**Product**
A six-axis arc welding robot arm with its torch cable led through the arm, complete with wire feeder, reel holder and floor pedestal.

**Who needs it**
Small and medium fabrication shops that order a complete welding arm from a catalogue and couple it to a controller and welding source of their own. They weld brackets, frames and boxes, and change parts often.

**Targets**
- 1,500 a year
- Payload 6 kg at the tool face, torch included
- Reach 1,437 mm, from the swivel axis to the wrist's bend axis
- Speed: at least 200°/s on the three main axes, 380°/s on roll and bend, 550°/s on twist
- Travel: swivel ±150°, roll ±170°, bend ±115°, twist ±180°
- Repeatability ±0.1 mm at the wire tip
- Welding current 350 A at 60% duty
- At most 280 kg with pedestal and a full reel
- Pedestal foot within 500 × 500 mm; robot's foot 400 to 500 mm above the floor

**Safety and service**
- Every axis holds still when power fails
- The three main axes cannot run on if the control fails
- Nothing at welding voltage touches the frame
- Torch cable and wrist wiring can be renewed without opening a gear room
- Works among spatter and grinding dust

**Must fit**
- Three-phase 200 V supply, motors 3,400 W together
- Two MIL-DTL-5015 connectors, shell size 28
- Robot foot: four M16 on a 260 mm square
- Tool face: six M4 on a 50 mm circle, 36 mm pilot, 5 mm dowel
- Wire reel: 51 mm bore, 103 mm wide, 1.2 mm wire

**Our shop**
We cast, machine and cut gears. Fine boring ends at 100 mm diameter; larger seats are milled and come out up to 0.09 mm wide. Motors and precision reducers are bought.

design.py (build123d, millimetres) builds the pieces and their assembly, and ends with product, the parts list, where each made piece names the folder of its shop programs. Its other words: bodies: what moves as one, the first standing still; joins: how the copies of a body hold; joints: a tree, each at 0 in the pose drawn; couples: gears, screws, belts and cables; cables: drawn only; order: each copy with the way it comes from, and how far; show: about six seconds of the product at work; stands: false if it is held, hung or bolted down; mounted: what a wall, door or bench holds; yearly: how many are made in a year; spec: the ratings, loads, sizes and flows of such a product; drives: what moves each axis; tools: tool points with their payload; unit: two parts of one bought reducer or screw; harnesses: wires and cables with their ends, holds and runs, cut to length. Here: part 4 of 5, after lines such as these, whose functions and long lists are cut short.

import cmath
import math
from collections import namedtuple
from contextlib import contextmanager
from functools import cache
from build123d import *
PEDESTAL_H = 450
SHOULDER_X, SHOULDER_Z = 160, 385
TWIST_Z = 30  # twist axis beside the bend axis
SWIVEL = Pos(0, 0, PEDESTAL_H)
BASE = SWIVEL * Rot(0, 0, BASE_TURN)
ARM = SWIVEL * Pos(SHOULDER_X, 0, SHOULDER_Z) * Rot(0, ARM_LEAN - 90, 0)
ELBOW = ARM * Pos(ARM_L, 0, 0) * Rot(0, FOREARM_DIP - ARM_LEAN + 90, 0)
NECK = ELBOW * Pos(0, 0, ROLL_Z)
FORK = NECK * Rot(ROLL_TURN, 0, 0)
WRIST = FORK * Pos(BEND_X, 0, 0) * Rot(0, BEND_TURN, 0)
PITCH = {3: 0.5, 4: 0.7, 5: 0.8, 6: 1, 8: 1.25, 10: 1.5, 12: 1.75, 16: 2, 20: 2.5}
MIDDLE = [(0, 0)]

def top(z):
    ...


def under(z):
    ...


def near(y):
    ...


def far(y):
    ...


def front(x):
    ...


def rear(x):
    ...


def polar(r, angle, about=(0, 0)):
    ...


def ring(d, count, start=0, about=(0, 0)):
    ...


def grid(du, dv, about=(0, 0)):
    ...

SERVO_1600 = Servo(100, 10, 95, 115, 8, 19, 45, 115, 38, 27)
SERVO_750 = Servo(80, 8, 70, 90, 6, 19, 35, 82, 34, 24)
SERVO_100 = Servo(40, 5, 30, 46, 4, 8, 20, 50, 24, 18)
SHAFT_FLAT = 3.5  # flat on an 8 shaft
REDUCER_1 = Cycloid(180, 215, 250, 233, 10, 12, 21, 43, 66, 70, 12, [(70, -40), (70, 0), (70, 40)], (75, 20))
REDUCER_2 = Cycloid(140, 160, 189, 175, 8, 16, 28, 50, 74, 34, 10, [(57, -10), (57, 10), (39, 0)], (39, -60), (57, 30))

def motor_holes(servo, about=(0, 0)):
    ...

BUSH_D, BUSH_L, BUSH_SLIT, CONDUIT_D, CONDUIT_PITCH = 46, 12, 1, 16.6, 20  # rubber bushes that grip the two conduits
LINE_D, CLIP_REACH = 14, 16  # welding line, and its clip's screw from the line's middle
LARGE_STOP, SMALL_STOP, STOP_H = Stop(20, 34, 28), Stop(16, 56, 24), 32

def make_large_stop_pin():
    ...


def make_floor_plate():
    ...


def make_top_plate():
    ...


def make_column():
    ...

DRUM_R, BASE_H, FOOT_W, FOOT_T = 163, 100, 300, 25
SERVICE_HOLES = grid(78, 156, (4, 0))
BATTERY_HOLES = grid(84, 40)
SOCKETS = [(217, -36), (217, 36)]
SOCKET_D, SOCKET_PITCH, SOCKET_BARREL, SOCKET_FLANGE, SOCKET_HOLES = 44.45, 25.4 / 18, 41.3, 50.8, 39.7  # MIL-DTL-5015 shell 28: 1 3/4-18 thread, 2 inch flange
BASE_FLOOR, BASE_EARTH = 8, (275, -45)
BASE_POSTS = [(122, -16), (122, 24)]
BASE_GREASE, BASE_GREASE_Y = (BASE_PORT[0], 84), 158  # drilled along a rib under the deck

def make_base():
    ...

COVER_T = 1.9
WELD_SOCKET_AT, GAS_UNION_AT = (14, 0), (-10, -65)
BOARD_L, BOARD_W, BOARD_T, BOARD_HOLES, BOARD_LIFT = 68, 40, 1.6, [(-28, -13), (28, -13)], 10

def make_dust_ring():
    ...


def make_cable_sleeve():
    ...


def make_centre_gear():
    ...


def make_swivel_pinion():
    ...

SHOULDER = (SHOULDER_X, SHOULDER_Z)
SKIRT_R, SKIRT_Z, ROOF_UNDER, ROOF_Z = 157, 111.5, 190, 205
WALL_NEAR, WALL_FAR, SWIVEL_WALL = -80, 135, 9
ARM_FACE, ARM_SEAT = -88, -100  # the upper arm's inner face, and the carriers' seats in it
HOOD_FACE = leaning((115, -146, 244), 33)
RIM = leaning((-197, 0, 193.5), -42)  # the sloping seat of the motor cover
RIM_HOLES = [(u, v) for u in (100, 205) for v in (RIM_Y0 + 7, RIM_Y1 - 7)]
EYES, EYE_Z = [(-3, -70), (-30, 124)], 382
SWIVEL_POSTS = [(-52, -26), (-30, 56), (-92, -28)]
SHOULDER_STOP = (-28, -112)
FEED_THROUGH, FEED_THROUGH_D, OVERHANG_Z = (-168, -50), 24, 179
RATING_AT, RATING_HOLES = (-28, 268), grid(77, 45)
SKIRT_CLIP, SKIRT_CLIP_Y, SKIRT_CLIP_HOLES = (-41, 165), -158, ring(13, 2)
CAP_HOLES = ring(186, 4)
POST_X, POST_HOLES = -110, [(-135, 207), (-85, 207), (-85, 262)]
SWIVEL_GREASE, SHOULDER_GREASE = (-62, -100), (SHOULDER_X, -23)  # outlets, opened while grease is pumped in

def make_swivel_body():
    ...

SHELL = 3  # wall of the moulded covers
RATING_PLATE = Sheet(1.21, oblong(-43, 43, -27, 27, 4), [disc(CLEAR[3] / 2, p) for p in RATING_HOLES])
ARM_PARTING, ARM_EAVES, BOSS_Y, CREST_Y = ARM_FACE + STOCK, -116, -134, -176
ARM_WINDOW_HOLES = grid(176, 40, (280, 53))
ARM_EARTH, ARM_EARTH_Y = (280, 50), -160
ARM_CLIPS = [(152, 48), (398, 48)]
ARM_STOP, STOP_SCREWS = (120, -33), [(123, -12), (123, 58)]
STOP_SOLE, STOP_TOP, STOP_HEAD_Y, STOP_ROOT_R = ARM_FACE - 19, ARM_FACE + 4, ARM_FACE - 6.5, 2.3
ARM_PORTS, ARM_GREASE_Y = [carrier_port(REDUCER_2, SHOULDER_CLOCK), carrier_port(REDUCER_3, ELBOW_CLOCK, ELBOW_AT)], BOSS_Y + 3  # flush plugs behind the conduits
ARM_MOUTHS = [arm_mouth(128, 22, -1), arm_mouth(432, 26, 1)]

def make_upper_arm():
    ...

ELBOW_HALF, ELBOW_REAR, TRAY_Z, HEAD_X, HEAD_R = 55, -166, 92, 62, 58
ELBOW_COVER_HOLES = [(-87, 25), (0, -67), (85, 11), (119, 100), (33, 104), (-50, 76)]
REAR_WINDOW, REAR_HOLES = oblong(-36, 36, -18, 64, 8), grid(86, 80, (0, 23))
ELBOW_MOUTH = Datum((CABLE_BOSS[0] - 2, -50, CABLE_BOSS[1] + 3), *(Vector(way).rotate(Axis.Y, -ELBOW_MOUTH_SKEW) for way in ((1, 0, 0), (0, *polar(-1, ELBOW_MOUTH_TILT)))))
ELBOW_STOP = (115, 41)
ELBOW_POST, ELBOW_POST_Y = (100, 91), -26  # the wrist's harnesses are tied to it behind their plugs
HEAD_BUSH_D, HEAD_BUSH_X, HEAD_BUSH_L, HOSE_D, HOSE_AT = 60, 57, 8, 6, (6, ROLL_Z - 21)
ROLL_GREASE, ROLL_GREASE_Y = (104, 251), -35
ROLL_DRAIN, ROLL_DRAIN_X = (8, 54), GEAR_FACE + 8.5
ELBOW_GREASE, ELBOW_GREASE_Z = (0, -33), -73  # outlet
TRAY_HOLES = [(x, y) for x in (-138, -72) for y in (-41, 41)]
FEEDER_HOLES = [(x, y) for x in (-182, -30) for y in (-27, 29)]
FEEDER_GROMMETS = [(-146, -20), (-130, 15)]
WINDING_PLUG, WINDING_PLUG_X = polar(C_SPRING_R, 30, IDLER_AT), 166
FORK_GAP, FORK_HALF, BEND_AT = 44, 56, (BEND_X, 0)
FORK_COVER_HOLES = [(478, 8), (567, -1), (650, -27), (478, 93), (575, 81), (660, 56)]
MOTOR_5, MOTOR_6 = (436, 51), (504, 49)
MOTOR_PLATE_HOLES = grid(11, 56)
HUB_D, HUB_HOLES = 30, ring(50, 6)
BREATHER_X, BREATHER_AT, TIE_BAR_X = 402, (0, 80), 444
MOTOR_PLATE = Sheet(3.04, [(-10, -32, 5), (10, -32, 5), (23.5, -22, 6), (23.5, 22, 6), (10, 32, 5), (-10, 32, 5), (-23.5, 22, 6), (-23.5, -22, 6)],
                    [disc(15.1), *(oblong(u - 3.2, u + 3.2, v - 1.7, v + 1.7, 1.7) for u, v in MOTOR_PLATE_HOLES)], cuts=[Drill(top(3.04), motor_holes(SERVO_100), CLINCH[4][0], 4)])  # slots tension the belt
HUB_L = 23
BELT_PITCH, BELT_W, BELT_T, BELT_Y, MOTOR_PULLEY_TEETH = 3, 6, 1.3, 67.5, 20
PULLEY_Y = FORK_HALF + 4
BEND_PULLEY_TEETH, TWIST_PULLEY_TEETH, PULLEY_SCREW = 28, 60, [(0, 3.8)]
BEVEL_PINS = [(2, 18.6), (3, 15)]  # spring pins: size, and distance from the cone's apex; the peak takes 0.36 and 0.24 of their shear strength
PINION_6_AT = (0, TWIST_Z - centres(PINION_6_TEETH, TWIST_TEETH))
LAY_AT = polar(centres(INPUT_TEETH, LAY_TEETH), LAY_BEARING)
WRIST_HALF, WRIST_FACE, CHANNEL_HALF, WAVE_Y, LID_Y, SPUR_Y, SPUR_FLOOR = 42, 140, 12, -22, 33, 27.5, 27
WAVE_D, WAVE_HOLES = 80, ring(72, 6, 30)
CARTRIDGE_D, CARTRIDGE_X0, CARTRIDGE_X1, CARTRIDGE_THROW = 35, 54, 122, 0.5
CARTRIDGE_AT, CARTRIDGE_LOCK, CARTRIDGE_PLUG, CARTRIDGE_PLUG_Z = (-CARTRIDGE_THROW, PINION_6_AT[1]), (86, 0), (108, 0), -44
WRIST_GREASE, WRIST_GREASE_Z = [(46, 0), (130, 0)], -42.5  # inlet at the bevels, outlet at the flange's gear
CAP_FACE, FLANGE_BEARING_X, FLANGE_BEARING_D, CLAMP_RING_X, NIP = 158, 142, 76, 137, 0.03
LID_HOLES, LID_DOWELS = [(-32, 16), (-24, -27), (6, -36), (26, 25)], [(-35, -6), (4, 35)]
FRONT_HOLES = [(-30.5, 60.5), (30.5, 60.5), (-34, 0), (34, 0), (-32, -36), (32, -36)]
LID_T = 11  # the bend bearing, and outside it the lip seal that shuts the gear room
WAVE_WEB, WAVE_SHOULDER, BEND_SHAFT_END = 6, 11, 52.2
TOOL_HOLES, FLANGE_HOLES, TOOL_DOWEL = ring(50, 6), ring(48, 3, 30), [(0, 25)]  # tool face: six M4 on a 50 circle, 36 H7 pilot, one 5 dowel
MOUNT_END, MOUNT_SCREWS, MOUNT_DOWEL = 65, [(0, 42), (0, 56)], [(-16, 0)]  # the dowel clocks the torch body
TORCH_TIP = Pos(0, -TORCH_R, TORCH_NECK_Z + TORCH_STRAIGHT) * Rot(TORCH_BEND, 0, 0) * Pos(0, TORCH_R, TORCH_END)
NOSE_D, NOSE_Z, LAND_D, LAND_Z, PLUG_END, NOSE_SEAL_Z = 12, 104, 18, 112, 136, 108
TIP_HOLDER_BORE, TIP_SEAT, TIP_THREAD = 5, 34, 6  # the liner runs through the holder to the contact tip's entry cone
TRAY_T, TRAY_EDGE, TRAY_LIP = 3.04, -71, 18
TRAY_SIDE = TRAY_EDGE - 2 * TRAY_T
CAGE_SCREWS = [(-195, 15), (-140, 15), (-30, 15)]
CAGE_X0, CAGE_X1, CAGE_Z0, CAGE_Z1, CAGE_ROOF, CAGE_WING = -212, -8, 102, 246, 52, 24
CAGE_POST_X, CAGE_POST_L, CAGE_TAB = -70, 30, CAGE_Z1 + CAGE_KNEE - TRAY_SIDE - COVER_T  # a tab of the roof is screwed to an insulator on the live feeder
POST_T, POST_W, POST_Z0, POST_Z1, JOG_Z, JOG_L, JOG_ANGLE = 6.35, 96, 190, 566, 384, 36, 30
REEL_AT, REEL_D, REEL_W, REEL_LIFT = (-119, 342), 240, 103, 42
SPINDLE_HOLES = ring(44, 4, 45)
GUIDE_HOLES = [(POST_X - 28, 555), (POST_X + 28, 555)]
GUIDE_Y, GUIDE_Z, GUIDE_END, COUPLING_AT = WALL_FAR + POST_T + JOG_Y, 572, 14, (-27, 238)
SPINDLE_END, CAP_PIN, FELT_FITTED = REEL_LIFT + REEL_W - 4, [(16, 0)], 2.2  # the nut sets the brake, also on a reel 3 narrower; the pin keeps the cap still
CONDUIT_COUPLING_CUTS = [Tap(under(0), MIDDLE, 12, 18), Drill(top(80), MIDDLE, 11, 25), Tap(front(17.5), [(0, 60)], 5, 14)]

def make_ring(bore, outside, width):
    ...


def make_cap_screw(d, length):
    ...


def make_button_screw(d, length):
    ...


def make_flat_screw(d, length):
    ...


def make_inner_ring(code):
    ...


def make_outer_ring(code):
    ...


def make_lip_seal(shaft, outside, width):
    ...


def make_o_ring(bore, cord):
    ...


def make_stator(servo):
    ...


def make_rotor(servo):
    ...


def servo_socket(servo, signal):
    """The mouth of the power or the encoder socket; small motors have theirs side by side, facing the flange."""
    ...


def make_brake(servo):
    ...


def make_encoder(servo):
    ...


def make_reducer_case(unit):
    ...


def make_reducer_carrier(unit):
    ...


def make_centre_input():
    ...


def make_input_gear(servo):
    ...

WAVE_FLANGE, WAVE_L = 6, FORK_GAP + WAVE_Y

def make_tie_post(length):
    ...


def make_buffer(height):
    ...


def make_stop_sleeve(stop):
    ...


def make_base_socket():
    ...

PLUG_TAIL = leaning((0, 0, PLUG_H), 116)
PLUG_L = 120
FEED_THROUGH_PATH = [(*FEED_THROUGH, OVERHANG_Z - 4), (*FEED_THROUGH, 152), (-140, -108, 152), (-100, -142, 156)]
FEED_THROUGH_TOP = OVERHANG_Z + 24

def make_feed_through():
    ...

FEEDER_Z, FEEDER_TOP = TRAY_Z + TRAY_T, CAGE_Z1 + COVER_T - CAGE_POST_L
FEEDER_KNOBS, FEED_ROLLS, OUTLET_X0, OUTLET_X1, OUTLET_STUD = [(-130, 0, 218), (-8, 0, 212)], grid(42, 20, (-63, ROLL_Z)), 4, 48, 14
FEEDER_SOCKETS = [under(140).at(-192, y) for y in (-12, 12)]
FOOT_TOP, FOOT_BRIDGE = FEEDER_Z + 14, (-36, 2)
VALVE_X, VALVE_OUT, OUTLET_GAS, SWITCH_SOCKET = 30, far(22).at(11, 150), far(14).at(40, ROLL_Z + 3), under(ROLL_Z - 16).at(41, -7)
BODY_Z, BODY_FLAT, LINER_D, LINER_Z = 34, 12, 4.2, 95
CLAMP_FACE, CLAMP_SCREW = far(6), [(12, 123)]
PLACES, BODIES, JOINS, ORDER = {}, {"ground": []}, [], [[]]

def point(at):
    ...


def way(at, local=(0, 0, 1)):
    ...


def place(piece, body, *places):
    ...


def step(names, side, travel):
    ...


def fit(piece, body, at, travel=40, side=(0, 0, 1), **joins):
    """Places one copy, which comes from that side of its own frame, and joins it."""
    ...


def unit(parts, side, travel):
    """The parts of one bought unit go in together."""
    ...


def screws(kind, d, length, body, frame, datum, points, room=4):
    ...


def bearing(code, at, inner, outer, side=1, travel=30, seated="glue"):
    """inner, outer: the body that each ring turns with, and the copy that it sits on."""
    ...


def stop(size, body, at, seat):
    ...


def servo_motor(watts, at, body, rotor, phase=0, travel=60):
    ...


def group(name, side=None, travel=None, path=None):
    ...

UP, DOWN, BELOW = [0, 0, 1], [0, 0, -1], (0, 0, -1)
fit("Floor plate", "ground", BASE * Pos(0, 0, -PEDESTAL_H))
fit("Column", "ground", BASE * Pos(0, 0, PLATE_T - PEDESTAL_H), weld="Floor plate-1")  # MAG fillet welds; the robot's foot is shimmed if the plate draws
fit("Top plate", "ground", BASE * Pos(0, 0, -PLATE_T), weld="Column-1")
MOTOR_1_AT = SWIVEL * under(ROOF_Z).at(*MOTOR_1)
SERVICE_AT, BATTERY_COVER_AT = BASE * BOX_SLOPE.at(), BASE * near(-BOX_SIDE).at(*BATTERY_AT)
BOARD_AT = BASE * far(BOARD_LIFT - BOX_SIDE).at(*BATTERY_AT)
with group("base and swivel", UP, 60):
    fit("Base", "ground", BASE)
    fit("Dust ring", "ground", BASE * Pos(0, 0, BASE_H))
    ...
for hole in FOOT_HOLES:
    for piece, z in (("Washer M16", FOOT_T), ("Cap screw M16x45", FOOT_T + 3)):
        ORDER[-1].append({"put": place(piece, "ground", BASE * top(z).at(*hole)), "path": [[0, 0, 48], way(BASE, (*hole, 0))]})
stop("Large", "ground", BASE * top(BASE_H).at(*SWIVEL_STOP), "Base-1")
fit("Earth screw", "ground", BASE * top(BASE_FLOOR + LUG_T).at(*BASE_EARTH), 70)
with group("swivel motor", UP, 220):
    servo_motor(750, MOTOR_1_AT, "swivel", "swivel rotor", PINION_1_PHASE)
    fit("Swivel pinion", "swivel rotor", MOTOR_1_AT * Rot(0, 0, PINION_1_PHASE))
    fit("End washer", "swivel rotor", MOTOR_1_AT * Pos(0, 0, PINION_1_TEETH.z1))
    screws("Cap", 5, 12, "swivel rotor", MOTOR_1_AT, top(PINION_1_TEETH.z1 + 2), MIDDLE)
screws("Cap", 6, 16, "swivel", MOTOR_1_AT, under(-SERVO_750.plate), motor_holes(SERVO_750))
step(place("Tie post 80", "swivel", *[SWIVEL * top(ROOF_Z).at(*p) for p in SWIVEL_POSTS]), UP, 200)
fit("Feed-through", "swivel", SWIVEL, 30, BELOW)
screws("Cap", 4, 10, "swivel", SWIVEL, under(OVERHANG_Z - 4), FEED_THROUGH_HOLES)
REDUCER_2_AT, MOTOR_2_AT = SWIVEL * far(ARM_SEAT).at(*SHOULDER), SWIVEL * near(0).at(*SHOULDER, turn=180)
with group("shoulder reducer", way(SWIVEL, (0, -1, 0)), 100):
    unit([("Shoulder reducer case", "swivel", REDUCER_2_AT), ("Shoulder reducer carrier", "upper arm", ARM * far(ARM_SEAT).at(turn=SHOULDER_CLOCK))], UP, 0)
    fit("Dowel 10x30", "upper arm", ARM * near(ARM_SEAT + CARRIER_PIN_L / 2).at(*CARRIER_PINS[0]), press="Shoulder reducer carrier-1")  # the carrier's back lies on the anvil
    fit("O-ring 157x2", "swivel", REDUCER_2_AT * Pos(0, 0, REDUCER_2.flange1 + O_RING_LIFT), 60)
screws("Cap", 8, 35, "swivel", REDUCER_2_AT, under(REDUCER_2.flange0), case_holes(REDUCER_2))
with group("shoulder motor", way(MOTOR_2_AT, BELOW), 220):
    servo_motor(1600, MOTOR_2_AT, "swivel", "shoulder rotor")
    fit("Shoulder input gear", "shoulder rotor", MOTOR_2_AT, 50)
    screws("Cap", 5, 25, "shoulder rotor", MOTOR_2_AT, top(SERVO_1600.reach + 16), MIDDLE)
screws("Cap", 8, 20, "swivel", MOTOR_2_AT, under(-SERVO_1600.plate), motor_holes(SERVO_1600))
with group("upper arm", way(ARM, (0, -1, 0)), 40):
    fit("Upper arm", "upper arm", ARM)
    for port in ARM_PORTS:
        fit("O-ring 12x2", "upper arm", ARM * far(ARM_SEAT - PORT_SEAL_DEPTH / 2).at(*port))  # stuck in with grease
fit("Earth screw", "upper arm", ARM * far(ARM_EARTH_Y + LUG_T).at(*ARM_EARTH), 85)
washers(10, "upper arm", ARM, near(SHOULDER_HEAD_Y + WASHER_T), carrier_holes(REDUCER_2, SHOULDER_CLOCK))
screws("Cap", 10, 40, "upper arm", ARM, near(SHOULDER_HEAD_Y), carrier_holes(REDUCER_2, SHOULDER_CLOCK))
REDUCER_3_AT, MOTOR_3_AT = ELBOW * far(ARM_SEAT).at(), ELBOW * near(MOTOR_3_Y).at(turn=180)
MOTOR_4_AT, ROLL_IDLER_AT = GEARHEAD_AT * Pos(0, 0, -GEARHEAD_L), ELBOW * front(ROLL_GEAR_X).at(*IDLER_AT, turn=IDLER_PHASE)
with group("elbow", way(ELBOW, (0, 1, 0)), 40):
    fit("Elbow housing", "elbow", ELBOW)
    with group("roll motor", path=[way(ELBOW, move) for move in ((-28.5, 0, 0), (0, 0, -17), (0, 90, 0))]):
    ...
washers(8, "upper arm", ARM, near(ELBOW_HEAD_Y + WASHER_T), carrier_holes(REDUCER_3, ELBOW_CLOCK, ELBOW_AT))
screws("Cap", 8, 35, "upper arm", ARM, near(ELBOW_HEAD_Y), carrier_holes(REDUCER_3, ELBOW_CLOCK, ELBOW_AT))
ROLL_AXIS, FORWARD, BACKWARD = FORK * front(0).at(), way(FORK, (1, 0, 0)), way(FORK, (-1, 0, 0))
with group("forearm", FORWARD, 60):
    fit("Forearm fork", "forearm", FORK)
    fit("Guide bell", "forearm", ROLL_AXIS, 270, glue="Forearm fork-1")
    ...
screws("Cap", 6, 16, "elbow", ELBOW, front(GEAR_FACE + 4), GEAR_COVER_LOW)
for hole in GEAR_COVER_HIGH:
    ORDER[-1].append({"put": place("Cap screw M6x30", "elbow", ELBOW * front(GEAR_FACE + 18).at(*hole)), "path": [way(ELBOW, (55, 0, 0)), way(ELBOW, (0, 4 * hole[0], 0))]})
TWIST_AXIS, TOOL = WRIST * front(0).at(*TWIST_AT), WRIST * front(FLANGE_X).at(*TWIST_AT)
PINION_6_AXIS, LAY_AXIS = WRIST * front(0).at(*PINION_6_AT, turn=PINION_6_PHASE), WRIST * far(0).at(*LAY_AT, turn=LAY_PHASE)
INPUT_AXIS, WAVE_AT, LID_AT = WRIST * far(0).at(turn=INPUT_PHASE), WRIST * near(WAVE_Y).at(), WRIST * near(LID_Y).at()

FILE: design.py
with group("wrist", FORWARD, 130):
    fit("Wrist housing", "wrist", WRIST)
    with group("twist pinion", way(WRIST, (1, 0, 0)), 130):
        fit("Pinion cartridge", "wrist", WRIST * front(0).at(*CARTRIDGE_AT))
        for z, side in ((CARTRIDGE_X0, -1), (CARTRIDGE_X1 - 6, 1)):
            bearing("698", PINION_6_AXIS * Pos(0, 0, z), ("twist pinion", "Twist pinion-1"), ("wrist", "Pinion cartridge-1"), side)
        fit("Twist pinion", "twist pinion", PINION_6_AXIS, 100)
        fit("Bevel wheel", "twist pinion", PINION_6_AXIS * Pos(0, 0, LAY_AT[0]), side=BELOW)
        fit("Spring pin 3x12", "twist pinion", PINION_6_AXIS * front(-6).at(0, LAY_AT[0] + BEVEL_PINS[1][1]), 25, press="Twist pinion-1")
    screws("Set", 6, 12, "wrist", WRIST, under(PINION_6_AT[1] - CARTRIDGE_D / 2 - 12), [CARTRIDGE_LOCK])  # locks the cartridge once both meshes are set
    with group("lay shaft", way(WRIST, (0, 1, 0)), 40):
        fit("Lay shaft", "lay shaft", LAY_AXIS * Pos(0, 0, SPUR_Y))
        bearing("626", LAY_AXIS * Pos(0, 0, SPUR_FLOOR - 6), ("lay shaft", "Lay shaft-1"), ("wrist", "Wrist housing-1"), -1)
        bearing("686", LAY_AXIS * Pos(0, 0, LID_Y), ("lay shaft", "Lay shaft-1"), ("wrist", "Wrist lid-1"))
        fit("Bevel pinion", "lay shaft", LAY_AXIS, side=BELOW)
        fit("Spring pin 2x12", "lay shaft", LAY_AXIS * front(-6).at(0, BEVEL_PINS[0][1]), 35, press="Lay shaft-1")
    JOINS.extend([["Spring pin 3x12-1", "Bevel wheel-1", "press"], ["Spring pin 2x12-1", "Bevel pinion-1", "press"]])
    for dowel in LID_DOWELS:
        fit("Dowel 5x12", "wrist", WRIST * far(LID_Y - 6).at(*dowel), 15, press="Wrist housing-1")
    with group("wrist lid", way(WRIST, (0, 1, 0)), 20):
        fit("Wrist lid", "wrist", LID_AT)
        fit("Lip seal 30x37x4", "wrist", LID_AT * Pos(0, 0, -LID_T), 20, press="Wrist lid-1")
        bearing("6806", WRIST * far(LID_Y).at(), ("forearm", "Fork hub-2"), ("wrist", "Wrist lid-1"), -1)
    screws("Cap", 4, 16, "wrist", WRIST, far(LID_Y + LID_T - 4.2), LID_HOLES)
    fit("Lip seal 35x47x7", "wrist", TWIST_AXIS * Pos(0, 0, CARTRIDGE_X1 - 9), 50, press="Wrist housing-1")
    with group("tool flange", way(WRIST, (1, 0, 0)), 60):
        fit("Twist gear", "flange", TWIST_AXIS)
        fit("Clamp ring", "wrist", TWIST_AXIS * Pos(0, 0, CLAMP_RING_X))
        bearing("RA6008", TWIST_AXIS * Pos(0, 0, FLANGE_BEARING_X), ("flange", "Tool flange-1"), ("wrist", "Bearing cap-1"))
        with group("dowelled flange", way(TWIST_AXIS), 40):
            fit("Tool flange", "flange", TWIST_AXIS)
            fit("Dowel 5x12", "flange", TOOL * top(-6).at(*TOOL_DOWEL[0]), press="Tool flange-1")
        screws("Cap", 5, 20, "flange", TOOL, top(-6), FLANGE_HOLES)
    fit("Bearing cap", "wrist", WRIST * front(CAP_FACE).at())
    screws("Cap", 4, 25, "wrist", WRIST, front(CAP_FACE - 4.2), FRONT_HOLES)
    fit("Lip seal 65x72x4", "wrist", TWIST_AXIS * Pos(0, 0, CAP_FACE - 4), press="Bearing cap-1")
    fit("Setting plug", "wrist", WRIST * under(CARTRIDGE_PLUG_Z).at(*CARTRIDGE_PLUG), 30)
    unit([("Bend reducer flexspline", "wrist", WAVE_AT), ("Bend reducer circular spline", "forearm", FORK * near(WAVE_Y).at(*BEND_AT)), ("Bend wave generator", "bend input", WAVE_AT)], way(WAVE_AT), 30)
    screws("Cap", 3, 12, "wrist", WAVE_AT, top(WAVE_FLANGE), WAVE_HOLES)

step(place("Cable gland", "elbow", *[ELBOW * under(-34).at(*p) for p in FEEDER_GROMMETS]), way(ELBOW, BELOW), 12)
# The harnesses are drawn through the open bores here; the wrist's two are plugged in the elbow and tied in the empty fork, and each wrist motor is plugged as it goes in.
NEAR_HUB, FAR_HUB = FORK * near(-FORK_HALF).at(*BEND_AT), FORK * far(FORK_HALF).at(*BEND_AT)
MOTOR_5_AT, MOTOR_6_AT = FORK * near(-FORK_HALF).at(*MOTOR_5), FORK * far(FORK_HALF).at(*MOTOR_6, turn=180)
for axis, hub_at, shaft, pulley_at, motor_at, belt_y in (("Bend", NEAR_HUB, "Bend input shaft-1", WRIST * near(-PULLEY_Y).at(), MOTOR_5_AT, -BELT_Y),
                                                         ("Twist", FAR_HUB, "Twist input shaft-1", INPUT_AXIS * Pos(0, 0, PULLEY_Y), MOTOR_6_AT, BELT_Y + BELT_W)):
    driven, rotor = f"{axis.lower()} input", f"{axis.lower()} rotor"
    with group(f"{axis.lower()} hub", way(hub_at), 60):
        hub = fit("Fork hub", "forearm", hub_at)
        fit("Lip seal 8x14x4", "forearm", hub_at * under(-2).at(), 20, BELOW, press=hub)  # a fitting sleeve covers the shaft's flat as it passes
        with group(f"{axis.lower()} shaft", way(hub_at, BELOW), 60):  # its inner end stands on the anvil for both bearings
            fit(f"{axis} input shaft", driven, INPUT_AXIS * Pos(0, 0, SPUR_Y) if axis == "Twist" else WAVE_AT)
            bearing("688", hub_at * Pos(0, 0, 1 - HUB_L), (driven, shaft), ("forearm", hub), travel=50)
        bearing("688", hub_at * Pos(0, 0, -1), (driven, shaft), ("forearm", hub))
    screws("Cap", 4, 25 if axis == "Bend" else 12, "forearm", hub_at, top(4), HUB_HOLES)
    if axis == "Bend":
        screws("Cap", 3, 50, driven, WAVE_AT, top(BEND_SHAFT_END), MIDDLE)
    with group(f"{axis.lower()} pulley", way(pulley_at), 40):
        fit(f"{axis} pulley", driven, pulley_at)
        screws("Set", 3, 5, driven, pulley_at, far(9), PULLEY_SCREW)
    screws("Set", 3, 5, driven, pulley_at, front(SHAFT_FLAT + 5), PULLEY_SCREW)  # the pulley is turned until the key passes between the hub's screws
    with group(f"{axis.lower()} motor", way(motor_at), 110):
        plate = fit("Motor plate", "forearm", motor_at)
        for hole in motor_holes(SERVO_100):
            fit("Clinch nut M4", "forearm", motor_at * top(MOTOR_PLATE.t).at(*hole), 5, press=plate)
        servo_motor(100, motor_at, "forearm", rotor)
        screws("Cap", 4, 10, "forearm", motor_at, under(-SERVO_100.plate), motor_holes(SERVO_100), 90)
        fit("Motor pulley", rotor, motor_at * Pos(0, 0, 4))
        screws("Set", 3, 5, rotor, motor_at, front(SHAFT_FLAT + 5), [(0, 6.8)])
    screws("Cap", 3, 10, "forearm", motor_at, top(MOTOR_PLATE.t), MOTOR_PLATE_HOLES)
    ORDER[-1].append({"put": place(f"{axis} belt", "forearm", FORK * Pos(0, belt_y, 0)), "in_place": "wound"})  # an endless belt, laid on while the motor plate is slack

BUSHES = [("swivel", "Swivel body-1", SWIVEL * HOOD_FACE.at()), *(("upper arm", "Upper arm-1", ARM * mouth.at()) for mouth in ARM_MOUTHS),
          ("elbow", "Elbow housing-1", ELBOW * ELBOW_MOUTH.at(turn=180))]
fit("Stop buffer", "swivel", SWIVEL * top(ROOF_Z).at(*SHOULDER_STOP), 14)
fit("Shoulder stop", "upper arm", ARM, 35, (0, 1, 0))
screws("Cap", 10, 40, "upper arm", ARM, far(STOP_HEAD_Y), STOP_SCREWS)
fit("Large stop sleeve", "upper arm", ARM * far(STOP_TOP + 1).at(*ARM_STOP), press="Shoulder stop-1")
stop("Small", "elbow", ELBOW * near(WALL_NEAR + 2).at(*ELBOW_STOP), "Elbow housing-1")
for body, at in (("ground", BASE * far(BASE_GREASE_Y).at(*BASE_GREASE)), *(("upper arm", ARM * near(ARM_GREASE_Y).at(*port)) for port in ARM_PORTS),
                 ("swivel", SWIVEL * top(ROOF_Z).at(*SWIVEL_GREASE)), ("swivel", SWIVEL * top(SHOULDER_Z + 101).at(*SHOULDER_GREASE)),
                 ("elbow", ELBOW * under(ELBOW_GREASE_Z).at(*ELBOW_GREASE)), ("elbow", ELBOW * near(ROLL_GREASE_Y).at(*ROLL_GREASE)),
                 ("elbow", ELBOW * front(ROLL_DRAIN_X).at(*ROLL_DRAIN)), ("elbow", ELBOW * front(WINDING_PLUG_X).at(*WINDING_PLUG)),
                 *(("wrist", WRIST * under(WRIST_GREASE_Z).at(*port)) for port in WRIST_GREASE)):
    fit("Grease plug", body, at, 12)
fit("Breather", "forearm", FORK * rear(BREATHER_X).at(*BREATHER_AT), 10)

# The slit bushes go round the laid harnesses. Each socket comes wired to its harness, which is fed tail first through the socket's hole.
for body, seat, at in BUSHES:
    fit("Conduit bush", body, at, 16, glue=seat)  # silicone sealant, which peels when a harness is renewed
for socket in SOCKETS:
    fit("Base socket", "ground", BASE * top(BASE_H).at(*socket), 18)
    screws("Cap", 3, 10, "ground", BASE, top(BASE_H + 3), grid(SOCKET_HOLES, SOCKET_HOLES, socket), 24)
with group("guide tube", BACKWARD, 460):
    fit("Guide tube", "elbow", NECK * front(0).at())
    fit("Head bush", "elbow", NECK * front(HEAD_BUSH_X).at(), 20, BELOW, press="Guide tube-1", glue="Elbow housing-1")

TRAY_AT = ELBOW * Pos(0, 0, TRAY_Z)
with group("tray", way(ELBOW), 40):
    fit("Feeder tray", "elbow", TRAY_AT)
    for d, face, holes in ((5, under(0), FEEDER_HOLES), (4, far(TRAY_SIDE + TRAY_T), CAGE_SCREWS)):
        for hole in holes:
            fit(f"Clinch nut M{d}", "elbow", TRAY_AT * face.at(*hole), 5, press="Feeder tray-1")
screws("Button", 6, 16, "elbow", ELBOW, top(FEEDER_Z), TRAY_HOLES)
unit([*((part, "elbow", ELBOW) for part in ("Feeder foot", "Wire feeder", "Gas valve", "Feeder outlet")), *(("Feed roll", "elbow", ELBOW * near(10).at(*p)) for p in FEED_ROLLS)], way(ELBOW), 60)
screws("Cap", 5, 10, "elbow", ELBOW, top(FEEDER_Z + 5), FEEDER_HOLES)

fit("Torch mount", "flange", TOOL)
screws("Cap", 4, 16, "flange", TOOL, top(8), TOOL_HOLES)
fit("Dowel 3x10", "flange", TOOL * top(MOUNT_END - 6).at(*MOUNT_DOWEL[0]), press="Torch mount-1")
fit("Torch body", "flange", TOOL)
screws("Set", 6, 6, "flange", TOOL, front(BODY_FLAT + 6), MOUNT_SCREWS)
with group("torch neck", way(TOOL), 40):
    fit("Neck plug", "flange", TOOL, clamp="Torch body-1")
    fit("Torch neck", "flange", TOOL, solder="Neck plug-1")  # silver brazed with a torch
    ORDER[-1].append({"put": place("Neck jacket", "flange", TOOL), "along": "Torch neck-1"})
    JOINS.append(["Neck jacket-1", "Torch neck-1", "press"])
    fit("O-ring 9x1.5", "flange", TOOL * Pos(0, 0, NOSE_SEAL_Z), 10, BELOW)
screws("Cap", 4, 16, "flange", TOOL, CLAMP_FACE, CLAMP_SCREW)
ORDER[-1].append({"put": place("Torch boot", "flange", TOOL), "along": "Torch neck-1"})
ORDER[-1].append({"put": place("Neck liner", "flange", TOOL), "in_place": "threaded"})
JOINS.append(["Neck liner-1", "Torch body-1", "press"])  # pushed into the body's collet
fit("Tip holder", "flange", TOOL * TORCH_TIP)
unit([("Nozzle insulator", "flange", TOOL * TORCH_TIP), ("Insulator band", "flange", TOOL * TORCH_TIP * Pos(0, 0, -5))], way(TOOL * TORCH_TIP), 50)
fit("Contact tip", "flange", TOOL * TORCH_TIP * Pos(0, 0, TIP_SEAT))
fit("Nozzle", "flange", TOOL * TORCH_TIP, 70)

CLIPS = [("swivel", SWIVEL * near(SKIRT_CLIP_Y).at(SKIRT_CLIP[0], SKIRT_CLIP[1] + CLIP_REACH, turn=180)), *(("upper arm", ARM * near(CREST_Y).at(x, z - CLIP_REACH)) for x, z in ARM_CLIPS)]
LINE_HOLDS = {}
for name, (body, at) in zip(("skirt", "low", "high"), CLIPS):
    piece, holes = ("Skirt clip", SKIRT_CLIP_HOLES) if name == "skirt" else ("Line clip", MIDDLE)
    LINE_HOLDS[name] = fit(piece, body, at, 20), at * front(0).at(CLIP_REACH, LINE_D / 2 + 2.2)
    screws("Cap", 5, 10, body, at, top(1.6), holes)
with group("service plate", way(SERVICE_AT), 40):
    fit("Service plate", "ground", SERVICE_AT)
    for piece, nut, spot in (("Weld socket", "Panel nut M20", WELD_SOCKET_AT), ("Gas union", "Panel nut M12", GAS_UNION_AT)):
        fit(piece, "ground", SERVICE_AT * top(COVER_T).at(*spot))
        fit(nut, "ground", SERVICE_AT * under(0).at(*spot))
screws("Button", 5, 8, "ground", SERVICE_AT, top(COVER_T), SERVICE_HOLES)
with group("battery", way(BATTERY_COVER_AT), 40):
    fit("Battery cover", "ground", BATTERY_COVER_AT)
    step(place("Board spacer", "ground", *[BOARD_AT * top(-BOARD_LIFT).at(*p) for p in BOARD_HOLES]), way(BOARD_AT), 10)
    screws("Button", 3, 6, "ground", BOARD_AT, under(-BOARD_LIFT - COVER_T), BOARD_HOLES)
    fit("Battery board", "ground", BOARD_AT)
    screws("Button", 3, 6, "ground", BOARD_AT, top(BOARD_T), BOARD_HOLES)
screws("Button", 4, 8, "ground", BATTERY_COVER_AT, top(COVER_T), BATTERY_HOLES)
for k, socket in enumerate(SOCKETS):
    fit("Base plug", "ground", BASE * top(BASE_H).at(*socket), 24)

for piece, body, at, side, d, length, datum, holes in (
        ("Swivel cover", "swivel", SWIVEL * RIM.at(), (0, 0, 1), 5, 10, top(SHELL), RIM_HOLES),
        ("Shoulder cover", "swivel", SWIVEL * far(WALL_FAR).at(*SHOULDER), (0, 0, 1), 5, 10, top(SHELL), CAP_HOLES),
        ("Harness cover", "upper arm", ARM * near(ARM_FACE - 3).at(), BELOW, 4, 10, under(0), ARM_WINDOW_HOLES),
        ("Elbow cover", "elbow", ELBOW * Pos(0, ELBOW_HALF - 2, 0), (0, 1, 0), 4, 10, far(SHELL), ELBOW_COVER_HOLES),
        ("Rear cover", "elbow", ELBOW * front(ELBOW_REAR - COVER_T).at(), BELOW, 4, 10, under(0), REAR_HOLES),
        ("Right belt cover", "forearm", FORK * Pos(0, -FORK_HALF, 0), (0, -1, 0), 4, 10, near(-SHELL), FORK_COVER_HOLES),
        ("Left belt cover", "forearm", FORK * Pos(0, FORK_HALF, 0), (0, 1, 0), 4, 10, far(SHELL), FORK_COVER_HOLES)):
    fit(piece, body, at, 25 if piece == "Harness cover" else 120, side)
    screws("Button", d, length, body, at, datum, holes)
fit("Cage post", "elbow", ELBOW * top(FEEDER_TOP).at(CAGE_POST_X), 50)
fit("Feeder cage", "elbow", ELBOW * near(TRAY_SIDE).at(), 70)
screws("Button", 5, 10, "elbow", ELBOW, top(CAGE_Z1 + 2 * COVER_T), [(CAGE_POST_X, 0)])
screws("Button", 4, 8, "elbow", ELBOW, near(TRAY_SIDE - COVER_T), [(x, TRAY_Z + z) for x, z in CAGE_SCREWS])
fit("Rating plate", "swivel", SWIVEL * near(WALL_NEAR).at(*RATING_AT), 10)
screws("Button", 3, 6, "swivel", SWIVEL * near(WALL_NEAR).at(*RATING_AT), top(RATING_PLATE.t), RATING_HOLES)
step(place("Eye bolt", "swivel", *[SWIVEL * top(EYE_Z).at(*p) for p in EYES]), UP, 25)

SPINDLE_AT, COUPLING = SWIVEL * far(WALL_FAR + POST_T).at(*REEL_AT), SWIVEL * top(GUIDE_Z).at(*COUPLING_AT)

with group("reel holder", way(SWIVEL, (0, 1, 0)), 30):
    fit("Reel post", "swivel", SWIVEL * near(WALL_FAR + POST_T).at())
    fit("Reel spindle", "swivel", SPINDLE_AT)
    screws("Button", 8, 20, "swivel", SPINDLE_AT, under(-POST_T), SPINDLE_HOLES)
    fit("Guide arm", "swivel", SWIVEL * Pos(0, 0, GUIDE_Z - TRAY_T), side=(0, 1, 0))
    screws("Button", 6, 16, "swivel", SWIVEL, near(GUIDE_Y - POST_T), GUIDE_HOLES)
    step(place("Nut M6", "swivel", *[SWIVEL * far(GUIDE_Y + TRAY_T).at(*p) for p in GUIDE_HOLES]), way(SWIVEL, (0, 1, 0)), 12)
    unit([(part, "swivel", COUPLING * Pos(0, 0, -TRAY_T)) for part in ("Wire straightener", "Straightener stem")], DOWN, 40)
    fit("Conduit coupling", "swivel", COUPLING)
    fit("Conduit ferrule", "swivel", COUPLING * Pos(0, 0, 55))
    screws("Set", 5, 12, "swivel", COUPLING, front(17.4), CONDUIT_COUPLING_CUTS[-1].points)
screws("Cap", 8, 16, "swivel", SWIVEL, far(WALL_FAR + POST_T), POST_HOLES)
unit([("Reel", "reel", SPINDLE_AT * Pos(0, 0, REEL_LIFT)), ("Wire coil", "reel", SPINDLE_AT * Pos(0, 0, REEL_LIFT + 6))], way(SPINDLE_AT), 120)
fit("Stud M10x45", "swivel", SPINDLE_AT * Pos(0, 0, SPINDLE_END + 27))
fit("Dowel 5x20", "swivel", SPINDLE_AT * top(SPINDLE_END - 8).at(*CAP_PIN[0]), press="Reel spindle-1")
fit("Reel brake", "swivel", SPINDLE_AT * Pos(0, 0, REEL_LIFT + REEL_W), glue="Reel cap-1")
fit("Reel cap", "swivel", SPINDLE_AT * Pos(0, 0, REEL_LIFT + REEL_W + FELT_FITTED))
fit("Brake nut", "swivel", SPINDLE_AT * Pos(0, 0, REEL_LIFT + REEL_W + FELT_FITTED + 8))


# ---------------------------------------------------------------- wiring
# Rails, all but the battery's from the controller or the welding source beside the robot:
#   200 V three-phase from six amplifiers: 4.1, 8.2, 4.1, 1.1, 1.1 and 1.1 A (three times that at peak), drive cable to motors 1 to 6, each with its earth.
#   The motors earth the castings that they are screwed to; base and upper arm carry no motor and have earth screws of their own. Breakers and current limits are in the controller.
#   24 V, 2.5 A from the six brake outputs, drive cable to the brakes; the stop button on the pendant cuts both rails, and the brakes close by their springs.
#   24 V, 2.7 A from the feed control and 24 V, 0.2 A from the valve output, drive cable to the feeder's motor and gas valve.
#   5 V, 0.15 A each from the encoder inputs, with their RS-485 pairs, each in a screened cable of its own, to the six encoders and the feeder's.
#   24 V, 0.01 A from a safety input to the collision switch: signal harness to the feeder's outlet, torch cable to the torch body.
#   3.6 V, 0.4 mA from the battery board to the six encoders.
#   Welding current, 350 A at 60% duty (270 A without end): welding lead and line to the feeder's outlet, torch cable to the torch.
#   Inside base and swivel the lead is four silicone cores of 16 mm2, which bear 320 A there and take the swivel's twist. The line outside is one silicone core of 80 mm2 (a JIS size).
#   The torch cable has three silicone cores of 16 mm2 beside its hose. They give off 43 W/m, which takes them to 140 C at most and the guide tube to 108; the lead reaches 92 C.
#   What lies on or beside them bears that: silicone bush, phenolic bell, PTFE tube, wires and hoses, FEP encoder cables, glass braid and ETFE ties.
#   Shielding gas: a hose of its own along the drive harness from the union to the feeder's valve, on to the outlet, and through the torch cable.
#   The source's own welding cable plugs into the weld socket and is left out.
def heading(frame, at, along):
    return frame * Plane(at, z_dir=along).location


def end(on, by, at, **more):
    return {"on": on, "by": by, "at": point(at), "out": way(at), "row": way(at, (1, 0, 0)), **more}


def hold(at, **by):
    return {"at": point(at), "along": way(at), **by}


def led(frame, *points):
    return [point(frame * Pos(p)) for p in points]


def tied(*via):
    return {"via": list(via), "cover": "ties"}


def braided(*via):
    return {"via": list(via), "cover": "braid"}


def socket_end(k, count):
    """The solder cups behind a base socket."""
    at, spots = BASE * under(BASE_H - 14).at(*SOCKETS[k]), MIDDLE + ring(11, 7) + ring(21, 14) + ring(31, 21)
    return end(f"Base socket-{k + 1}", "solder", at, amps=13, pins={str(n + 1): point(at * Pos(*spots[n])) for n in range(count)})


MOTORS = [(750, 1, SERVO_750, MOTOR_1_AT), (1600, 1, SERVO_1600, MOTOR_2_AT), (750, 2, SERVO_750, MOTOR_3_AT),
          (100, 1, SERVO_100, MOTOR_4_AT), (100, 2, SERVO_100, MOTOR_5_AT), (100, 3, SERVO_100, MOTOR_6_AT)]
PHASE_WIRE = {1600: ("AWG16", 8.2, 0.8), 750: ("AWG18", 4.1, 0.4), 100: ("AWG22", 1.1, 0.3)}
CONDUIT, GAS_HOSE = "conduit 12", "PTFE hose 6x4"
WELD_PEAK, WELD_AMPS = 350, 270
WRIST_PLUGS, WRIST_PLUG_Y = [(77, 97), (63, 110)], 26
LEAD_PINS, PACK_PINS = grid(7.6, 7.6), ring(9, 3) + ring(10, 3, 60)[:2]


def motor_end(n, signal):
    watts, copy, servo, at = MOTORS[n - 1]
    return end(f"Motor {watts} W {'encoder' if signal else 'brake'}-{copy}", "JST GH 7" if signal else "Mini-Fit 2x3" if watts > 100 else "Micro-Fit 2x3", at * servo_socket(servo, signal), keyed=f"marked {n}")


def wrist_plug(signal, side, mate):
    """One half of a plug pair behind the elbow cover."""
    at = ELBOW * side(WRIST_PLUG_Y).at(*WRIST_PLUGS[signal], turn=90)
    return {"by": "Micro-Fit 2x7" if signal else "Micro-Fit 2x6", "at": point(at), "out": way(at), "row": way(at, (1, 0, 0)), "body": "elbow", "mates": mate}


def wrist_harness(name, signal, wires, cables, runs):
    """The stretch that the roll twists is renewed by itself."""
    s = 1 if signal else -1
    return {"name": f"Wrist {name.lower()}", "after": "Cable gland-1", "wires": wires, "cables": cables,
            "ends": {"arm": wrist_plug(signal, far, f"{name}.wrist"), **{f"m{n}": motor_end(n, signal) for n in (5, 6)}},
            "holds": {"post": hold(ELBOW * near(36 + 4 * s).at(*polar(8 + s, 115 if signal else 190, ELBOW_POST)), tie="Tie post 80-6"),
                      "fork": hold(heading(FORK, (TIE_BAR_X + 3, 4, 18) if signal else (TIE_BAR_X + 12, -7, 24), (1, 0, 0)), tie="Forearm fork-1")},
            "runs": [["arm", 50 + 13 * s, *led(ELBOW, (83 - 3 * s, 52 + 6 * s, 99 + 6 * s)), "post"],
                     braided("post", 504 + 5 * s, *led(ELBOW, (93 + 2 * s, 4, 101 + 4 * s), (87, -17, 124), (82, -19 + 3 * s, 160)),
                             *led(NECK, *((x, *polar(18.5, a)) for x, a in zip((110, 170, 230, 305, 380), (130, 70, 20, 10, 50) if signal else (220, 215, 205, 180, 135)))), "fork"), *runs]}


def arm_harness(name, signal, wires, cables, ends, holds, runs):
    """Drive and signal harness take the same way, side by side."""
    k, s = int(signal), 1 if signal else -1
    gap = 11
    ends.update({f"m{n}": motor_end(n, signal) for n in range(1, 5)}, wrist=wrist_plug(signal, near, f"Wrist {name.lower()}.arm"))
    ends["feeder"] = end("Wire feeder-1", "Micro-Fit 2x3", ELBOW * FEEDER_SOCKETS[k], keyed="by the housing's colour", fitted_in_place=True, after="Torch mount-1")
    post, turret, gland = BASE_POSTS[k], SWIVEL_POSTS[k], FEEDER_GROMMETS[k]
    holds = {**holds,
             "base": hold(heading(BASE, (post[0], post[1] + s * gap, 34), (-1, 0, 0)), tie=f"Tie post 80-{k + 1}"),
             "swivel": hold(heading(SWIVEL, (turret[0], turret[1] + gap, 268), BELOW), tie=f"Tie post 80-{k + 3}"),
             **{f"bush{n}": hold(at * Pos(s * side * CONDUIT_PITCH / 2, 0, -BUSH_L / 2), by=f"Conduit bush-{n}", after=f"Conduit bush-{n}")
                for n, ((_, _, at), side) in enumerate(zip(BUSHES, (1, -1, -1, -1)), 1)},
             "elbow": hold(heading(ELBOW, (52, 14, 99 - 7 * s), (-0.5, 1, 0))),
             "gland": hold(ELBOW * under(-40).at(*gland), by=f"Cable gland-{k + 1}")}
    return {"name": name, "after": "Cable gland-1", "ends": ends, "holds": holds, "wires": wires, "cables": cables, "runs": runs + [
        ["socket", 190, *led(BASE, (228, 40 * s, 40), (200, 52 * s, 20), (160, 44 * s, 26)), "base"],
        braided("base", 520, *led(BASE, (45, 18 * s, 32), (0, 16 * s, 75)), *led(SWIVEL, (-12 * s, 5 + 7 * s, 215), (-6 * s, 9 + 9 * s, 295), (turret[0] * 0.5, (turret[1] + gap) * 0.6, 318)), "swivel"),
        {"via": ["bush1", 320 - 5 * s, *led(SWIVEL, (SHOULDER_X + 10 * s, -158, SHOULDER_Z - 45)), *led(ARM, (45, -166, -10 * s)), "bush2"], "cover": CONDUIT},
        tied("bush2", 315 - 5 * s, *led(ARM, (185, -122, 38 - 10 * s), (375, -122, 40 - 10 * s)), "bush3"),
        {"via": ["bush3", 338 - 5 * s, *led(ARM, (505, -166, 4 - 10 * s)), *led(ELBOW, (24 + 8 * s, -158, 24 - 6 * s), (82 + 9 * s, -112, 56 + 3 * s)), "bush4"], "cover": CONDUIT},
        ["bush4", 68 + 3 * s, "elbow"],
        tied("elbow", 300 - 15 * s, *led(ELBOW, (20, 48, 62 - 4 * s), (-45, 46, 52 - 4 * s), (-95, 20 + 8 * s, 35), (gland[0] + 6, gland[1], 0)), "gland"),
        ["bush4", 70, "wrist"],
    ]}


def inlet(n, pin, ways):
    """Where the arm's harness ends for that pin of motor n."""
    return f"m{n}.{pin}" if n < 5 else f"wrist.{ways * (n - 5) + pin}"


def encoder_cable(n, start, first, finish, last=0):
    """first, last: the pins before its own at the two ends. The screen lies on the fifth pin, or on the seventh where the battery's pair goes along."""
    pin = lambda plug, before, k: str(before + (7 if k == 5 and plug not in ("socket", "feeder") else k))
    return {"kind": "2x2x0.08 screened twisted-pair robot cable, FEP jacket", "d": 3.5, "from": start, "to": finish,
            "cores": [[f"{net}{n}", pin(start, first, k), pin(finish, last, k), colour, amps] for k, (net, colour, amps) in enumerate(ENCODER_CORES, 1)]}


MOTOR_WIRES = [(f"{net}{n}", n, pin, f"{size} PTFE 600 V {colour}", amps) for n, (watts, *_) in enumerate(MOTORS, 1) for gauge, phase, brake in [PHASE_WIRE[watts]]
               for pin, (net, size, colour, amps) in enumerate((("U", gauge, "red", phase), ("V", gauge, "white", phase), ("W", gauge, "black", phase), ("PE", gauge, "green-yellow", 0),
                                                                ("BRAKE+", "AWG24", "yellow", brake), ("BRAKE-", "AWG24", "blue", brake)), 1)]
DRIVE_WIRES = [(net, inlet(n, pin, 6), *rest) for net, n, pin, *rest in MOTOR_WIRES]
DRIVE_WIRES += [("FEED+", "feeder.1", "AWG20 PTFE red", 2.7), ("FEED-", "feeder.2", "AWG20 PTFE black", 2.7), ("VALVE+", "feeder.4", "AWG24 PTFE brown", 0.2), ("VALVE-", "feeder.5", "AWG24 PTFE blue", 0.2)]
DRIVE_WIRES += [("PE_BASE", "base earth.1", "AWG16 PTFE 600 V green-yellow", 0), ("PE_ARM", "arm earth.1", "AWG18 PTFE 600 V green-yellow", 0)]
EARTHS = {name: {**end(f"Earth screw-{n}", "ring M5", heading(at, (0, 0, 0), (-1, 0, 0))), "row": way(at)}
          for n, (name, at) in enumerate((("base earth", BASE * top(BASE_FLOOR).at(*BASE_EARTH)), ("arm earth", ARM * far(ARM_EARTH_Y).at(*ARM_EARTH))), 1)}
ENCODER_CORES = (("5V_", "red", 0.15), ("0V_", "black", 0.15), ("DATA+", "blue", 0.02), ("DATA-", "violet", 0.02), ("SCREEN", "grey", 0))
ENCODER_CABLES = [encoder_cable(n + 1, "socket", 5 * n, *plug) for n, plug in enumerate([("m1", 0), ("m2", 0), ("m3", 0), ("m4", 0), ("wrist", 0), ("wrist", 7), ("feeder", 0)])]
SWITCH_PAIR = (("COLLISION+", "white"), ("COLLISION-", "grey"))
SWITCH_WIRES = [[net, f"socket.{35 + pin}", f"switch.{pin}", f"AWG26 PTFE {colour}", 0.01] for pin, (net, colour) in enumerate(SWITCH_PAIR, 1)]
BACKUP_WIRES = [(net, n, pin, f"AWG26 PTFE {colour}", 0.001) for n in range(1, 7) for pin, net, colour in ((5, f"BAT{n}", "orange"), (6, "BAT-", "brown"))]
BATTERY_WIRES = [[net, f"battery.{2 * n - 6 + pin}", inlet(n, pin, 7), *rest] for net, n, pin, *rest in BACKUP_WIRES]


def from_elbow(wires, ways):
    return [[net, f"arm.{ways * (n - 5) + pin}", f"m{n}.{pin}", *rest] for net, n, pin, *rest in wires if n > 4]


def from_socket(wires):
    return [[net, f"socket.{pin}", *rest] for pin, (net, *rest) in enumerate(wires, 1)]


def line(name, after, kind, d, start, finish, run, **more):
    return {"name": name, "after": after, "ends": {"a": start, "b": finish}, "runs": [["a", *run, "b"]], "cables": [{"kind": kind, "d": d, "from": "a", "to": "b", **more}]}


def power_end(on, by, at, pins):
    """The welding cores end side by side in one lug or fitting."""
    return end(on, by, at, amps=WELD_PEAK, pins={str(n): point(at * Pos(*p)) for n, p in enumerate(pins, 1)})


def weld_cores(count, mm2):
    return [["WELD", f"a.{n}", f"b.{n}", f"{mm2} mm2 silicone black", WELD_AMPS / count] for n in range(1, count + 1)]


def away(x, y, d):
    """Where a cable goes on over the floor."""
    at = heading(BASE, (x, y, d / 2 + 2 - PEDESTAL_H), (-1, 0, 0))
    return {"by": "open", "at": point(at), "out": way(at)}


WELD_SOCKET, GAS_UNION = (SERVICE_AT * top(COVER_T).at(*p) for p in (WELD_SOCKET_AT, GAS_UNION_AT))
HARNESSES = [
    arm_harness("Drive", False, from_socket(DRIVE_WIRES), [{"kind": GAS_HOSE, "d": HOSE_D, "from": "union", "to": "valve"}],
                {"socket": socket_end(0, len(DRIVE_WIRES)), **EARTHS, "union": end("Gas union-1", "fitting", GAS_UNION * under(-14).at()),
                 "valve": end("Gas valve-1", "fitting", ELBOW * front(VALVE_X).at(*HOSE_AT), after="Torch mount-1")},
                {"head": hold(ELBOW * rear(HEAD_BUSH_X + HEAD_BUSH_L / 2).at(*HOSE_AT), by="Head bush-1", after="Head bush-1")}, [
        ["union", 200, *led(BASE, (215, -66, 18), (175, -68, 45), (155, -45, 50)), "base"],
        ["bush4", 130, *led(ELBOW, (82, -8, 118), (88, 6, 145)), "head", 31, "valve"],
        {"via": ["gland", 315, *led(ELBOW, (-168, -14, -86), (-200, -12, -40), (-204, -12, 92)), "feeder"], "cover": "conduit 5"},
        ["socket", 108, *led(BASE, (224, -44, 28)), "base earth"],
        ["bush2", 158, *led(ARM, (180, -128, 40), (235, -154, 50)), "arm earth"],
        ["swivel", 150, *led(SWIVEL, (-50, -2, 232), (-44, 18, 265)), "m1"],
        tied("swivel", 340, *led(SWIVEL, (-38, -26, 240), (0, -50, 246), (56, -14, 270), (66, 80, 345), (80, 118, 385)), "m2"),
        tied("swivel", 262, *led(SWIVEL, (-40, -22, 230), (-12, -50, 224), (35, -66, 213), (70, -108, 211)), "bush1"),
        tied("elbow", 216, *led(ELBOW, (22, 56, 64), (-35, 58, 54), (-66, 66, 24)), "m3"),
        ["elbow", 80, *led(ELBOW, (44, 35, 75)), "m4"]]),
    wrist_harness("Drive", False, from_elbow(MOTOR_WIRES, 6), [], [
        ["fork", 90, *led(FORK, (468, -14, 26), (470, -30, 32), (466, -32, 46)), "m5"],
        ["fork", 105, *led(FORK, (470, -2, 31), (470, 24, 33), (474, 34, 46)), "m6"]]),
    arm_harness("Signal", True, SWITCH_WIRES + BATTERY_WIRES, ENCODER_CABLES,
                {"socket": socket_end(1, 37), "battery": {"board": "Battery board-1", "ref": "J1"},
                 "switch": end("Feeder outlet-1", "Micro-Fit 2", ELBOW * SWITCH_SOCKET, fitted_in_place=True, after="Torch mount-1")},
                {"tray": hold(heading(ELBOW, (-201, 12, 92), (0.15, 0, 1))), "foot": hold(heading(ELBOW, (*FOOT_BRIDGE, FEEDER_Z + 10.5), (1, 0, 0)), tie="Feeder foot-1", after="Torch mount-1")}, [
        {"via": ["gland", 285, *led(ELBOW, (-168, 14, -86), (-200, 12, -40), (-204, 12, 60)), "tray"], "cover": "conduit 5"},
        ["tray", 40, "feeder"],
        {"via": ["tray", 190, *led(ELBOW, (-190, 2, 112), (-160, 2, 104)), "foot", 120, *led(ELBOW, (8, -20, 120), (32, -20, 137)), "switch"], "cover": "red sleeve"},
        tied("base", 245, *led(BASE, (160, 28, 18), (235, 0, 16), (225, -50, 40)), "battery"),
        ["swivel", 165, *led(SWIVEL, (-48, 72, 240), (-66, 52, 290)), "m1"],
        tied("swivel", 275, *led(SWIVEL, (0, 80, 240), (70, 105, 330), (96, 135, 360)), "m2"),
        tied("swivel", 345, *led(SWIVEL, (5, 68, 224), (70, 20, 214), (88, -60, 212), (96, -112, 208)), "bush1"),
        tied("elbow", 215, *led(ELBOW, (22, 56, 54), (-30, 60, 44), (-50, 90, 24)), "m3"),
        ["elbow", 75, *led(ELBOW, (30, 34, 78)), "m4"]]),
    wrist_harness("Signal", True, from_elbow(BACKUP_WIRES, 7), [encoder_cable(n, "arm", 7 * (n - 5), f"m{n}") for n in (5, 6)], [
        ["fork", 80, *led(FORK, (462, -8, 22), (466, -10, 44)), "m5"],
        ["fork", 90, *led(FORK, (468, 10, 22), (477, 10, 44)), "m6"]]),
    # The welding lead is tied with the swivel at mid-travel, so that its terminals feel no twist.
    # It comes moulded into the feed-through, and goes in through that one's hole; its far end is crimped in one sleeve, which the socket's screws clamp before the service plate goes on.
    {"name": "Welding lead", "after": "Feed-through-1",
     "ends": {"a": power_end("Weld socket-1", "ferrule", WELD_SOCKET * under(-22).at(), LEAD_PINS),
              "b": power_end("Feed-through-1", "lead", heading(SWIVEL, (FEED_THROUGH[0] + 6, FEED_THROUGH[1], FEED_THROUGH_TOP), (1, 0, 0.8)), LEAD_PINS)},
     "holds": {"base": hold(heading(BASE, (BASE_POSTS[1][0], BASE_POSTS[1][1] - 14.5, 24), (-1, 0, 0)), tie="Tie post 80-2"),
               "swivel": hold(heading(SWIVEL, (SWIVEL_POSTS[2][0], SWIVEL_POSTS[2][1] - 14.5, 256), (-1, 0, -0.8)), tie="Tie post 80-5")},
     "wires": weld_cores(4, 16),
     "runs": [["a", 190, *led(BASE, (225, 4, 22), (175, 6, 40)), "base"],
              braided("base", 550, *led(BASE, (50, 2, 24), (10, 0, 80)), *led(SWIVEL, (-2, -14, 215), (8, -32, 305), (-30, -52, 312)), "swivel"), ["swivel", 91, "b"]]},
    {"name": "Welding line", "after": "Line clip-2",
     "ends": {"a": end("Feed-through-1", "mould", heading(SWIVEL, FEED_THROUGH_PATH[-1], Vector(FEED_THROUGH_PATH[-1]) - FEED_THROUGH_PATH[-2]), amps=WELD_PEAK),
              "b": end("Feeder outlet-1", "screw", NECK * near(-14).at(34), amps=WELD_PEAK, mm2=80)},
     "holds": {name: hold(at, by=clip) for name, (clip, at) in LINE_HOLDS.items()},
     "wires": weld_cores(1, 80),
     "runs": [["a", 67, "skirt", 650, *led(SWIVEL, (70, -186, 168), (164, -186, 220), (205, -190, 322), (196, -196, 440)), "low", 248, "high",
               480, *led(ELBOW, (10, -180, 70), (44, -120, 150), (36, -60, 182)), "b"]]},
    # The torch cable is a pack of loose cores in a spatter sleeve, which follows the wrist where a coaxial cable would not; the wire's liner lies in its gas hose
    {"name": "Torch cable", "after": "Feeder tray-1",
     "ends": {"a": power_end("Feeder outlet-1", "fitting", NECK * front(OUTLET_X1).at(), PACK_PINS), "b": power_end("Torch body-1", "fitting", TOOL * under(BODY_Z).at(), PACK_PINS)},
     "wires": weld_cores(3, 16) + [[net, f"a.{pin}", f"b.{pin}", f"AWG24 silicone {colour}", 0.01] for pin, (net, colour) in enumerate(SWITCH_PAIR, 4)],
     "cables": [{"kind": "PTFE hose 7x5.5", "d": 7, "from": "a", "to": "b"}],
     "runs": [{"via": ["a", 848, *led(FORK, (250, 0, 0), (400, 0, 0), (470, 0, 0), (520, 0, 0), (570, 0, 6), (640, 0, 28), (700, 0, 32)), *led(WRIST, (15, 0, 38), (90, 0, TWIST_Z)), "b"], "cover": "sleeve"}]},
    line("Valve hose", "Torch mount-1", GAS_HOSE, HOSE_D, end("Gas valve-1", "fitting", ELBOW * VALVE_OUT), end("Feeder outlet-1", "fitting", ELBOW * OUTLET_GAS), [88]),
    line("Gas hose", "Base plug-2", "orange PVC hose 10x6", 10, end("Gas union-1", "fitting", GAS_UNION * Pos(0, 0, 18)), away(470, -75, 10), [700, *led(BASE, (318, -68, 112), (354, -75, 46), (351, -75, -340))]),
    *(line(name, "Base plug-2", kind, 18, end(f"Base plug-{k + 1}", "mould", BASE * top(BASE_H).at(*SOCKETS[k]) * PLUG_TAIL.at(h=PLUG_L)), away(520, SOCKETS[k][1], 18),
           [635, *led(BASE, (385, SOCKETS[k][1], -10), (395, SOCKETS[k][1], -320))], amps=amps)
      for k, (name, kind, amps) in enumerate((("Drive cable", "screened robot drive cable", 8.2), ("Signal cable", "screened twisted-pair encoder cable", 0.15)))),
]


def hinge(name, on, moves, at, **more):
    return {"name": name, "type": "hinge", "on": on, "moves": moves, "at": point(at), "axis": way(at), **more}


def drive(joint, motor, number, rated, peak, speed, **more):
    return {"joint": joint, "by": [f"Motor {motor} W stator-{number}", f"Motor {motor} W rotor-{number}"], "rated": rated, "peak": peak, "speed": speed, "brake": True, **more}


def thread(datum, points, d, depth, male=False, pitch=None):
    return [{"male": male, "d": d, "pitch": pitch or PITCH[d], "from": point(datum.at(*p)), "to": point(datum.at(*p, -depth))} for p in points]


def made(folder, material, finish, **more):
    return {"folder": folder, "material": material, "finish": finish, **more}


def bought(name, finish, grams, material="steel", **more):
    return {"bought": name, "finish": finish, "material": material, "grams": grams, **more}


def placed(piece, shape):
    return [at * shape for at in PLACES[piece]]


if __name__ == "__main__":
    assembly = Compound(children=[
        *placed("Floor plate", make_floor_plate()),  # Floor plate
        *placed("Column", make_column()),  # Column
        *placed("Top plate", make_top_plate()),  # Top plate
        *placed("Base", make_base()),  # Base
        *placed("Dust ring", make_dust_ring()),  # Dust ring
        *placed("Flat screw M5x16", make_flat_screw(5, 16)),  # Flat screw M5x16
        *placed("Swivel body", make_swivel_body()),  # Swivel body
        *placed("Lip seal 65x85x10", make_lip_seal(65, 85, 10)),  # Lip seal 65x85x10
        *placed("Bearing 6816 inner ring", make_inner_ring("6816")),  # Bearing 6816 inner ring
        *placed("Bearing 6816 outer ring", make_outer_ring("6816")),  # Bearing 6816 outer ring
        *placed("Swivel reducer case", make_reducer_case(REDUCER_1)),  # Swivel reducer case
        *placed("Swivel reducer carrier", make_reducer_carrier(REDUCER_1)),  # Swivel reducer carrier
        *placed("Swivel reducer input", make_centre_input()),  # Swivel reducer input
        *placed("O-ring 212x2", make_o_ring(212, 2)),  # O-ring 212x2
        *placed("Centre gear", make_centre_gear()),  # Centre gear
        *placed("Cap screw M6x16", make_cap_screw(6, 16)),  # Cap screw M6x16
        *placed("Cap screw M10x40", make_cap_screw(10, 40)),  # Cap screw M10x40
        *placed("Cap screw M12x35", make_cap_screw(12, 35)),  # Cap screw M12x35

        *placed("Cable sleeve", make_cable_sleeve()),  # Cable sleeve
        *placed("O-ring 67x2", make_o_ring(67, 2)),  # O-ring 67x2
        *placed("Cap screw M5x12", make_cap_screw(5, 12)),  # Cap screw M5x12
        *placed("Tie post 80", make_tie_post(80)),  # Tie post 80
        *placed("Washer M16", make_ring(17, 30, 3)),  # Washer M16
        *placed("Cap screw M16x45", make_cap_screw(16, 45)),  # Cap screw M16x45
        *placed("Stop buffer", make_buffer(32)),  # Stop buffer
        *placed("Large stop pin", make_large_stop_pin()),  # Large stop pin
        *placed("Large stop sleeve", make_stop_sleeve(LARGE_STOP)),  # Large stop sleeve
        *placed("Earth screw", make_button_screw(5, 8)),  # Earth screw
        *placed("Base socket", make_base_socket()),  # Base socket
        *placed("Cap screw M4x10", make_cap_screw(4, 10)),  # Cap screw M4x10
        *placed("Motor 750 W stator", make_stator(SERVO_750)),  # Motor 750 W stator
        *placed("Motor 750 W brake", make_brake(SERVO_750)),  # Motor 750 W brake
        *placed("Motor 750 W encoder", make_encoder(SERVO_750)),  # Motor 750 W encoder
        *placed("Motor 750 W rotor", make_rotor(SERVO_750)),  # Motor 750 W rotor
        *placed("Swivel pinion", make_swivel_pinion()),  # Swivel pinion
        *placed("End washer", make_ring(5.3, 25, 2)),  # End washer
        *placed("Feed-through", make_feed_through()),  # Feed-through
        *placed("Shoulder reducer case", make_reducer_case(REDUCER_2)),  # Shoulder reducer case
        *placed("Shoulder reducer carrier", make_reducer_carrier(REDUCER_2)),  # Shoulder reducer carrier
        *placed("O-ring 157x2", make_o_ring(157, 2)),  # O-ring 157x2
        *placed("Cap screw M8x35", make_cap_screw(8, 35)),  # Cap screw M8x35
        *placed("Motor 1600 W stator", make_stator(SERVO_1600)),  # Motor 1600 W stator
        *placed("Motor 1600 W brake", make_brake(SERVO_1600)),  # Motor 1600 W brake
        *placed("Motor 1600 W encoder", make_encoder(SERVO_1600)),  # Motor 1600 W encoder
        *placed("Motor 1600 W rotor", make_rotor(SERVO_1600)),  # Motor 1600 W rotor
        *placed("Shoulder input gear", make_input_gear(SERVO_1600)),  # Shoulder input gear
        *placed("Cap screw M5x25", make_cap_screw(5, 25)),  # Cap screw M5x25
        *placed("Cap screw M8x20", make_cap_screw(8, 20)),  # Cap screw M8x20
        *placed("Upper arm", make_upper_arm()),  # Upper arm
